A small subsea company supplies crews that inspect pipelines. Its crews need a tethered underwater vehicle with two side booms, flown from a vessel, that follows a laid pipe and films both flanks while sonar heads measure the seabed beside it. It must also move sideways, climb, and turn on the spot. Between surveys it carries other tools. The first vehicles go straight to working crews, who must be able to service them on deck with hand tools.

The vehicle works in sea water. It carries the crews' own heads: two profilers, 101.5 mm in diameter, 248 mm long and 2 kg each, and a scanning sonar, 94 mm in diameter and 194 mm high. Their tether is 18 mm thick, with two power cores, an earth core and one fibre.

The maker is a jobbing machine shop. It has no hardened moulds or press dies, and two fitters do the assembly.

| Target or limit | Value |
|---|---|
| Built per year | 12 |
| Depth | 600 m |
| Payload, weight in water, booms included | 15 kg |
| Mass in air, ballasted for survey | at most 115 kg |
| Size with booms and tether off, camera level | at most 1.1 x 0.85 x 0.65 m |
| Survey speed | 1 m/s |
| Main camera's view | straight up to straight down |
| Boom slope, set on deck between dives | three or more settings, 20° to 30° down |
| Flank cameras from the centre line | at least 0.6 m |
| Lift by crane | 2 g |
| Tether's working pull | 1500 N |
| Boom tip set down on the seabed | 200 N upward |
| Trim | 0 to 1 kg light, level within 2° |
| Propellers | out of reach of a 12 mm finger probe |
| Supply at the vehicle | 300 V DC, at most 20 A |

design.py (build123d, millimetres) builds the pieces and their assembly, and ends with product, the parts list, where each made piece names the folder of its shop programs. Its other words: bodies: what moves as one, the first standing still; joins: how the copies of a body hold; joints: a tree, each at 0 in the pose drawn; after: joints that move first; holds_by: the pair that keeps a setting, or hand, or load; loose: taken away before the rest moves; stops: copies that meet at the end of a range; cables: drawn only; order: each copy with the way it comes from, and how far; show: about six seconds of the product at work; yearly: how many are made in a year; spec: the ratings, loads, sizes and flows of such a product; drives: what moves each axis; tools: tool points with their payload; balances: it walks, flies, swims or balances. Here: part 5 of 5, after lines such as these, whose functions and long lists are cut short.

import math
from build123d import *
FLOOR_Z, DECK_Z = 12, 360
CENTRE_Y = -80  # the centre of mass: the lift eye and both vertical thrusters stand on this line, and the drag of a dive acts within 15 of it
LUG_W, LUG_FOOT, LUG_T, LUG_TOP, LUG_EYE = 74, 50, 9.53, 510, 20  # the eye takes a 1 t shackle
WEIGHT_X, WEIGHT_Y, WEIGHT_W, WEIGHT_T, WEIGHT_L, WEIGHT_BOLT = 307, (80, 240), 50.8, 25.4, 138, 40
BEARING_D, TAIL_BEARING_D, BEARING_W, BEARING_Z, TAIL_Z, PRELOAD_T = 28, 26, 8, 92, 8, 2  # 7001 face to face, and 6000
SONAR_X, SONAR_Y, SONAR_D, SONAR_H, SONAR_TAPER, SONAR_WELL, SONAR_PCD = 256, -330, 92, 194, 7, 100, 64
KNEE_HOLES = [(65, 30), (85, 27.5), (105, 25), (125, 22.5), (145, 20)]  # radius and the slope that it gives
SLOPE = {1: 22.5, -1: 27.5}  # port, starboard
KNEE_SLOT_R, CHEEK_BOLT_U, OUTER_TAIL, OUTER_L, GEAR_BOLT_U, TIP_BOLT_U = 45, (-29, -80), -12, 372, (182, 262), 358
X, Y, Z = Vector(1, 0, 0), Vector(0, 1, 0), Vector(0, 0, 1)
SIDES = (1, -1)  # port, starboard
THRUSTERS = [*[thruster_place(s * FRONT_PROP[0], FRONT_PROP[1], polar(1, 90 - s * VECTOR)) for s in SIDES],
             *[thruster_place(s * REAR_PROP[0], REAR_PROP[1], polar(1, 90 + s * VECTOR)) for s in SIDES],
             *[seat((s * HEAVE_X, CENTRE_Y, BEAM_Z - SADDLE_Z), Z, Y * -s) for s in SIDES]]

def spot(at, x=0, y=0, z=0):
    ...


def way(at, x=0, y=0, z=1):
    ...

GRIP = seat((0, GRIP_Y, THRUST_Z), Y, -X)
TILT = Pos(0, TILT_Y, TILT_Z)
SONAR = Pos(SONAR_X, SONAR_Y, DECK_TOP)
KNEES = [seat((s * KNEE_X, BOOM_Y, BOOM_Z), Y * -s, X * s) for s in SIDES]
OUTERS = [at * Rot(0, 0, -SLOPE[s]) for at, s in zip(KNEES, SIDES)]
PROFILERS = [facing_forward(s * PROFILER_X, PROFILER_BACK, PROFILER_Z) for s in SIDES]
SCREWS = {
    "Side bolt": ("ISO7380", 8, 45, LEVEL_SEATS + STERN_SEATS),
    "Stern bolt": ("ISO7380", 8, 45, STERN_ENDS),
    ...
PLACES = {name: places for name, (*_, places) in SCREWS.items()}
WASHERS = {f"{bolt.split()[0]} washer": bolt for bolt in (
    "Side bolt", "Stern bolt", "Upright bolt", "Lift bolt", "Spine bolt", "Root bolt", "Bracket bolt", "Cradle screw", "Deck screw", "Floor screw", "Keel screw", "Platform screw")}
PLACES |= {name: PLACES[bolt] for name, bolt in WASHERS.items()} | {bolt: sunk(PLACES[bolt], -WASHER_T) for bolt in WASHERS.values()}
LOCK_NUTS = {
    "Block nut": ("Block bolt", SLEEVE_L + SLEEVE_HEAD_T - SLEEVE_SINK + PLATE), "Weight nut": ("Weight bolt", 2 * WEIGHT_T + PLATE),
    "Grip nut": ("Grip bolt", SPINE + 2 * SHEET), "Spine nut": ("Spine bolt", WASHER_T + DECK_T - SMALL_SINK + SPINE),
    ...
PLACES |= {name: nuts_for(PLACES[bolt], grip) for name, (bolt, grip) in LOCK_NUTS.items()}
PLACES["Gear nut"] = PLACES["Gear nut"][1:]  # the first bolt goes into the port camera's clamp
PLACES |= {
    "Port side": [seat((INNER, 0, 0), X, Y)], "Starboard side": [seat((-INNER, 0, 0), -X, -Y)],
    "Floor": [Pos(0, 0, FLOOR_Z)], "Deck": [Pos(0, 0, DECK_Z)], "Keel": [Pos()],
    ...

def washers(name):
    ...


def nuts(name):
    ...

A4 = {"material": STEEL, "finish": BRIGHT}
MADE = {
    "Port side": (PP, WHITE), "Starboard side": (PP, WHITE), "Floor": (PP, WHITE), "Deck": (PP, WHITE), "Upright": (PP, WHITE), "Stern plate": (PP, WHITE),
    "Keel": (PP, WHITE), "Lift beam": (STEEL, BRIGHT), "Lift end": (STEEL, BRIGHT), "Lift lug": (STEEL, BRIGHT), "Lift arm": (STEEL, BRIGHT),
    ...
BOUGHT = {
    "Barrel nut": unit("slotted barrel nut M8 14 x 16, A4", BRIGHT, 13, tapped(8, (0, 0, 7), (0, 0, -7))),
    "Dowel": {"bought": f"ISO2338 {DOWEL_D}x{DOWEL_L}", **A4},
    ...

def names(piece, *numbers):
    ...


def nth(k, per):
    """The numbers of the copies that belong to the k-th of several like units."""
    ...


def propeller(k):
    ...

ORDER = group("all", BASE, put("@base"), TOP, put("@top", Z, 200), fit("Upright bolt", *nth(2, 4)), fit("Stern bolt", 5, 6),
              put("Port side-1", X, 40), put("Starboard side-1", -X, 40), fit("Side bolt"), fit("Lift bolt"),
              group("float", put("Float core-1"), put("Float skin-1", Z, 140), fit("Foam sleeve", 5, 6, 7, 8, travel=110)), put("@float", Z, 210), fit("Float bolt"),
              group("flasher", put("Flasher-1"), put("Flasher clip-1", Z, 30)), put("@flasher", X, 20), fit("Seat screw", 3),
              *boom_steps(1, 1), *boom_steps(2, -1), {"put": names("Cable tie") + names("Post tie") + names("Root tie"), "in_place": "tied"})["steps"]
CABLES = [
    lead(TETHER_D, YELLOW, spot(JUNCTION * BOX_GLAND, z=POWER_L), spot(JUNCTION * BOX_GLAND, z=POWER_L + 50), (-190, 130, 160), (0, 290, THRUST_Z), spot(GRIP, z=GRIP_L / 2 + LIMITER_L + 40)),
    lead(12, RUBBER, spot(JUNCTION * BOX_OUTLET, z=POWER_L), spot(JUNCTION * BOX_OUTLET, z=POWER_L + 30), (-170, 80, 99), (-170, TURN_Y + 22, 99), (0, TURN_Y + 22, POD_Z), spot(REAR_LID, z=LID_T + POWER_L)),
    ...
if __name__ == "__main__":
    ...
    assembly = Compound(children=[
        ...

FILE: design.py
        *washers("Deck washer"),  # Deck washer
        *washers("Floor washer"),  # Floor washer
        *washers("Keel washer"),  # Keel washer
        *washers("Platform washer"),  # Platform washer
        *nuts("Block nut"),  # Block nut
        *nuts("Weight nut"),  # Weight nut
        *nuts("Grip nut"),  # Grip nut
        *nuts("Spine nut"),  # Spine nut
        *nuts("Bracket nut"),  # Bracket nut
        *nuts("Cheek nut"),  # Cheek nut
        *nuts("Slot nut"),  # Slot nut
        *nuts("Tip nut"),  # Tip nut
        *nuts("Gear nut"),  # Gear nut
        *nuts("Clip nut"),  # Clip nut
        *nuts("Unit nut"),  # Unit nut
    ])

THRUSTER_NAMES = [f"{side} {kind} thruster" for kind in ("front", "rear", "vertical") for side in ("port", "starboard")]
DOWELLED = [*["Floor-1", "Floor-1", "Deck-1", "Deck-1"] * 2, *names("Upright"), *names("Stern plate"), *names("Upright")]
SIDE_NAMES = list(enumerate(("port", "starboard"), 1))
SCANS = [("sonar scan", "Sonar", 1, SONAR), *[(f"{side} profiler scan", "Profiler", k, PROFILERS[k - 1]) for k, side in SIDE_NAMES]]


def spin(surge=0, sway=0, heave=0, yaw=0):
    """Turns of the six propellers, in degrees, that move the vehicle ahead, to port, up and to the left; each thruster then pulls toward its propeller."""
    pulls = (sway + yaw - surge, -sway - yaw - surge, yaw - sway - surge, sway - yaw - surge, heave, heave)
    return {name: hand * pull for name, hand, pull in zip(THRUSTER_NAMES, SIDES * 3, pulls)}


product = {
    "name": "Inspection ROV with pipeline survey booms",
    "yearly": 12,
    "pieces": {
        **{name: {"folder": name.lower().replace(" ", "_"), "material": material, "finish": finish} for name, (material, finish) in MADE.items()},
        **BOUGHT,
        **{name: {"bought": f"{kind} M{d}x{length}", **A4} for name, (kind, d, length, _) in SCREWS.items()},
        **{name: {"bought": f"ISO7089 M{SCREWS[bolt][1]}", **A4} for name, bolt in WASHERS.items()},
        **{name: {"bought": f"ISO10511 M{SCREWS[bolt][1]}", **A4} for name, (bolt, _) in LOCK_NUTS.items()},
    },
    "bodies": {
        "frame": ["Floor-1"],
        **{f"{name} rotor": [propeller(k), *names("Thrust bearing inner", *nth(k, 2)),
                             *[f"{piece}-{k}" for piece in ("Thruster shaft", "Rotor", "Tail bearing inner", "Shaft circlip", "Seal head", "Hub washer", "Drive pin", "Spinner", "Spinner screw")]]
           for k, name in enumerate(THRUSTER_NAMES, 1)},
        "camera": [*[copy for piece in ("Platform", "Tilt shaft", "Tilt axle", "Tilt gearmotor shaft", "Potentiometer hub", "Tilt bearing inner", "Cross screw", "Platform screw", "Platform washer",
                                        "Camera clamp", "Clamp screw", "Camera housing", "Zoom camera", "Camera port", "Camera O-ring", "Camera bezel", "Oblong housing", "Oblong O-ring",
                                        "Oblong window", "Pilot port", "Pilot O-ring", "Oblong bezel", "Window screw", "LED array", "Thermal pad", "Pilot camera") for copy in names(piece)],
                   "Shaft circlip-7", *names("Bezel screw", *range(1, 7)), *names("Ear screw", 3, 4), *names("Elbow connector", 10, 11), *names("Connector screw", *nth(10, 4), *nth(11, 4))],
        **{f"{name} head": [f"{piece} transducer-{k}"] for name, piece, k, _ in SCANS},
        "port boom": [f"{piece}-1" for piece in ("Outer boom", "Boom tip", "Tip bolt", "Tip nut", "Slot bolt", "Slot nut", "Probe clamp", "Boom camera", "Pinch screw", "Gear bolt", "Gear washer")],
        "starboard boom": [*[f"{piece}-2" for piece in ("Outer boom", "Boom tip", "Tip bolt", "Tip nut", "Slot bolt", "Slot nut", "Probe clamp", "Boom camera", "Pinch screw",
                                                        "Lamp body", "LED module", "Lamp port", "Lamp O-ring", "Lamp bezel")],
                           "Boom bracket-1", "Swivel screw-1", "Elbow connector-13", *names("Connector screw", *nth(13, 4)), *names("Gear bolt", 2, 3), *names("Gear washer", 2, 3), *names("Gear nut"),
                           *names("Lamp screw", 3, 4), *names("Bezel screw", *range(11, 15))],
        **{f"{side} pin": [f"Lock pin-{k}"] for k, side in SIDE_NAMES},
    },
    "joins": [
        *[[piece, "Lift beam-1", "weld"] for piece in ("Lift end-1", "Lift end-2", "Lift arm-1", "Tow spine-1")],  # TIG fillet welds
        ["Lift lug-1", "Lift arm-1", "weld"], *[[copy, "Tow spine-1", "weld"] for copy in names("Spine sleeve") + names("Tow cheek")],
        *[[copy, plate, "press"] for copy, plate in zip(names("Dowel"), DOWELLED)],
        ["Float skin-1", "Float core-1", "glue"],
        *[[f"{a}-{k}", f"{b}-{k}", how] for k in range(1, 7) for a, b, how in (
            ("Stator", "Motor tube", "glue"), ("Rotor", "Thruster shaft", "glue"), ("Tail bearing inner", "Thruster shaft", "press"), ("Seal seat", "Output cone", "press"),
            ("Seal head", "Thruster shaft", "press"), ("Drive pin", "Thruster shaft", "press"), ("Shaft circlip", "Thruster shaft", "snap"), ("Bore circlip", "Output cone", "snap"),
            ("Saddle cap", "Motor tube", "clamp"))],
        *[[f"Thrust bearing inner-{n}", f"Thruster shaft-{k}", "press"] for k in range(1, 7) for n in nth(k, 2)],
        *[[copy, "Tilt shaft-1", "press"] for copy in names("Tilt bearing inner")], *[[copy, "Tilt head-1", "press"] for copy in names("Lip seal")],
        ["Shaft circlip-7", "Tilt shaft-1", "snap"], ["Bore circlip-7", "Tilt head-1", "snap"], ["Potentiometer-1", "Tilt head-1", "glue"], ["Potentiometer hub-1", "Tilt shaft-1", "glue"],
        *[[copy, "Chassis-1", "press"] for copy in names("Standoff")], *[[copy, "Pod tube-1", "clamp"] for copy in names("Pod strap")],
        ["Saddle cap-7", "Compensator-1", "clamp"], ["Camera clamp-1", "Camera housing-1", "clamp"], ["Beacon jaw-1", "Beacon-1", "clamp"], ["Flasher clip-1", "Flasher-1", "clamp"],
        ["Zoom camera-1", "Camera housing-1", "glue"], ["Pilot camera-1", "Oblong housing-1", "glue"],
        *[[f"{a}-{k}", f"{b}-{k}", how] for k in (1, 2) for a, b, how in (("LED module", "Lamp body", "glue"), ("Probe clamp", "Boom camera", "clamp"), ("Inline clip", "Inline connector", "clamp"))],
        *[[f"Cable tie-{n}", f"Inner boom-{k}", "tie"] for k in (1, 2) for n in nth(k, 2)], *[[copy, "Starboard side-1", "tie"] for copy in names("Post tie")],
        ["Root tie-1", "Inner boom-1", "tie"], ["Grommet-1", "Motor flange-1", "press"],
    ],
    "joints": [
        *[{"name": name, "type": "hinge", "on": "frame", "moves": f"{name} rotor", "at": spot(at, z=BEARING_Z), "axis": way(at)} for name, at in zip(THRUSTER_NAMES, THRUSTERS)],
        {"name": "tilt", "type": "hinge", "on": "frame", "moves": "camera", "at": TILT.position, "axis": X, "range": [-90, 90]},
        *[{"name": name, "type": "hinge", "on": "frame", "moves": f"{name} head", "at": spot(at, z=SONAR_H - 80), "axis": way(at)} for name, _, _, at in SCANS],
        *[{"name": f"{side} lock", "type": "slide", "on": "frame", "moves": f"{side} pin", "at": PLACES["Lock pin"][k - 1].position, "axis": Y, "range": [0, 50], "loose": True}
          for k, side in SIDE_NAMES],  # the pins' balls keep them in until the button is pressed
        *[{"name": f"{side} knee", "type": "hinge", "on": "frame", "moves": f"{side} boom", "at": KNEES[k - 1].position, "axis": Y * s,
           "range": [KNEE_HOLES[-1][1] - SLOPE[s], KNEE_HOLES[0][1] - SLOPE[s]], "after": {f"{side} lock": 50}, "holds_by": [f"Knee cheek-{2 * k}", f"Outer boom-{k}"]}
          for (k, side), s in zip(SIDE_NAMES, SIDES)],
    ],
    "stops": [{"joint": f"{side} knee", "at": KNEE_HOLES[end][1] - SLOPE[s], "between": [f"Slot bolt-{k}", f"Knee cheek-{2 * k}"]} for (k, side), s in zip(SIDE_NAMES, SIDES) for end in (0, -1)],
    "drives": [
        *[{"joint": name, "by": [f"Stator-{k}", f"Rotor-{k}"], "rated": 2, "peak": 3, "speed": 15000} for k, name in enumerate(THRUSTER_NAMES, 1)],
        {"joint": "tilt", "by": ["Tilt gearmotor-1", "Tilt gearmotor shaft-1"], "rated": 6, "peak": 8, "speed": 30, "brake": True},
        *[{"joint": name, "by": [f"{piece}-{k}", f"{piece} transducer-{k}"], "rated": 0.1, "peak": 0.15, "speed": 90} for name, piece, k, _ in SCANS],
    ],
    # Weight in water, on a skid bolted to the floor's two rows of holes where the trim weights were; the boom kit takes 4 kg of it
    "tools": [{"on": "Floor-1", "at": [0, sum(WEIGHT_Y) / 2, FLOOR_Z], "payload_kg": 15}],
    "balances": True,
    "cables": CABLES,
    "order": ORDER,
    "show": [
        {"move": spin(heave=-1080), "seconds": 1.2, "steady": True},
        {"light": True, "move": {"tilt": 55}, "seconds": 1},
        {"move": spin(surge=1800, heave=-1080) | {name: 360 for name, *_ in SCANS}, "seconds": 2, "steady": True},
        {"move": spin(surge=1800, sway=720, heave=-1080) | {"tilt": -45}, "seconds": 1.4},
        {"move": spin(surge=1800, sway=720, yaw=720) | {"tilt": 0}, "seconds": 1.2},
    ],
    "spec": {
        "grams": 90000,  # 80 kg bare, and an estimate of 10 kg for the boom kit
        "volts": 300, "watts": 4500, "ip": 68,
        "loads": [  # a lift at 2 g with the payload, the tether's working pull, and a boom's tip set down on the seabed
            {"on": "Lift lug-1", "newtons": 2300, "way": [0, 0, 1], "at": [0, CENTRE_Y, LUG_TOP - 16]},
            {"on": "Tether grip-1", "newtons": 1500, "way": [0, 1, 0], "at": tuple(spot(GRIP, z=20))},
            {"on": "Boom tip-1", "newtons": 200, "way": [0, 0, 1], "at": tuple(spot(OUTERS[0], TIP_BOLT_U, -20))},
        ],
    },
}
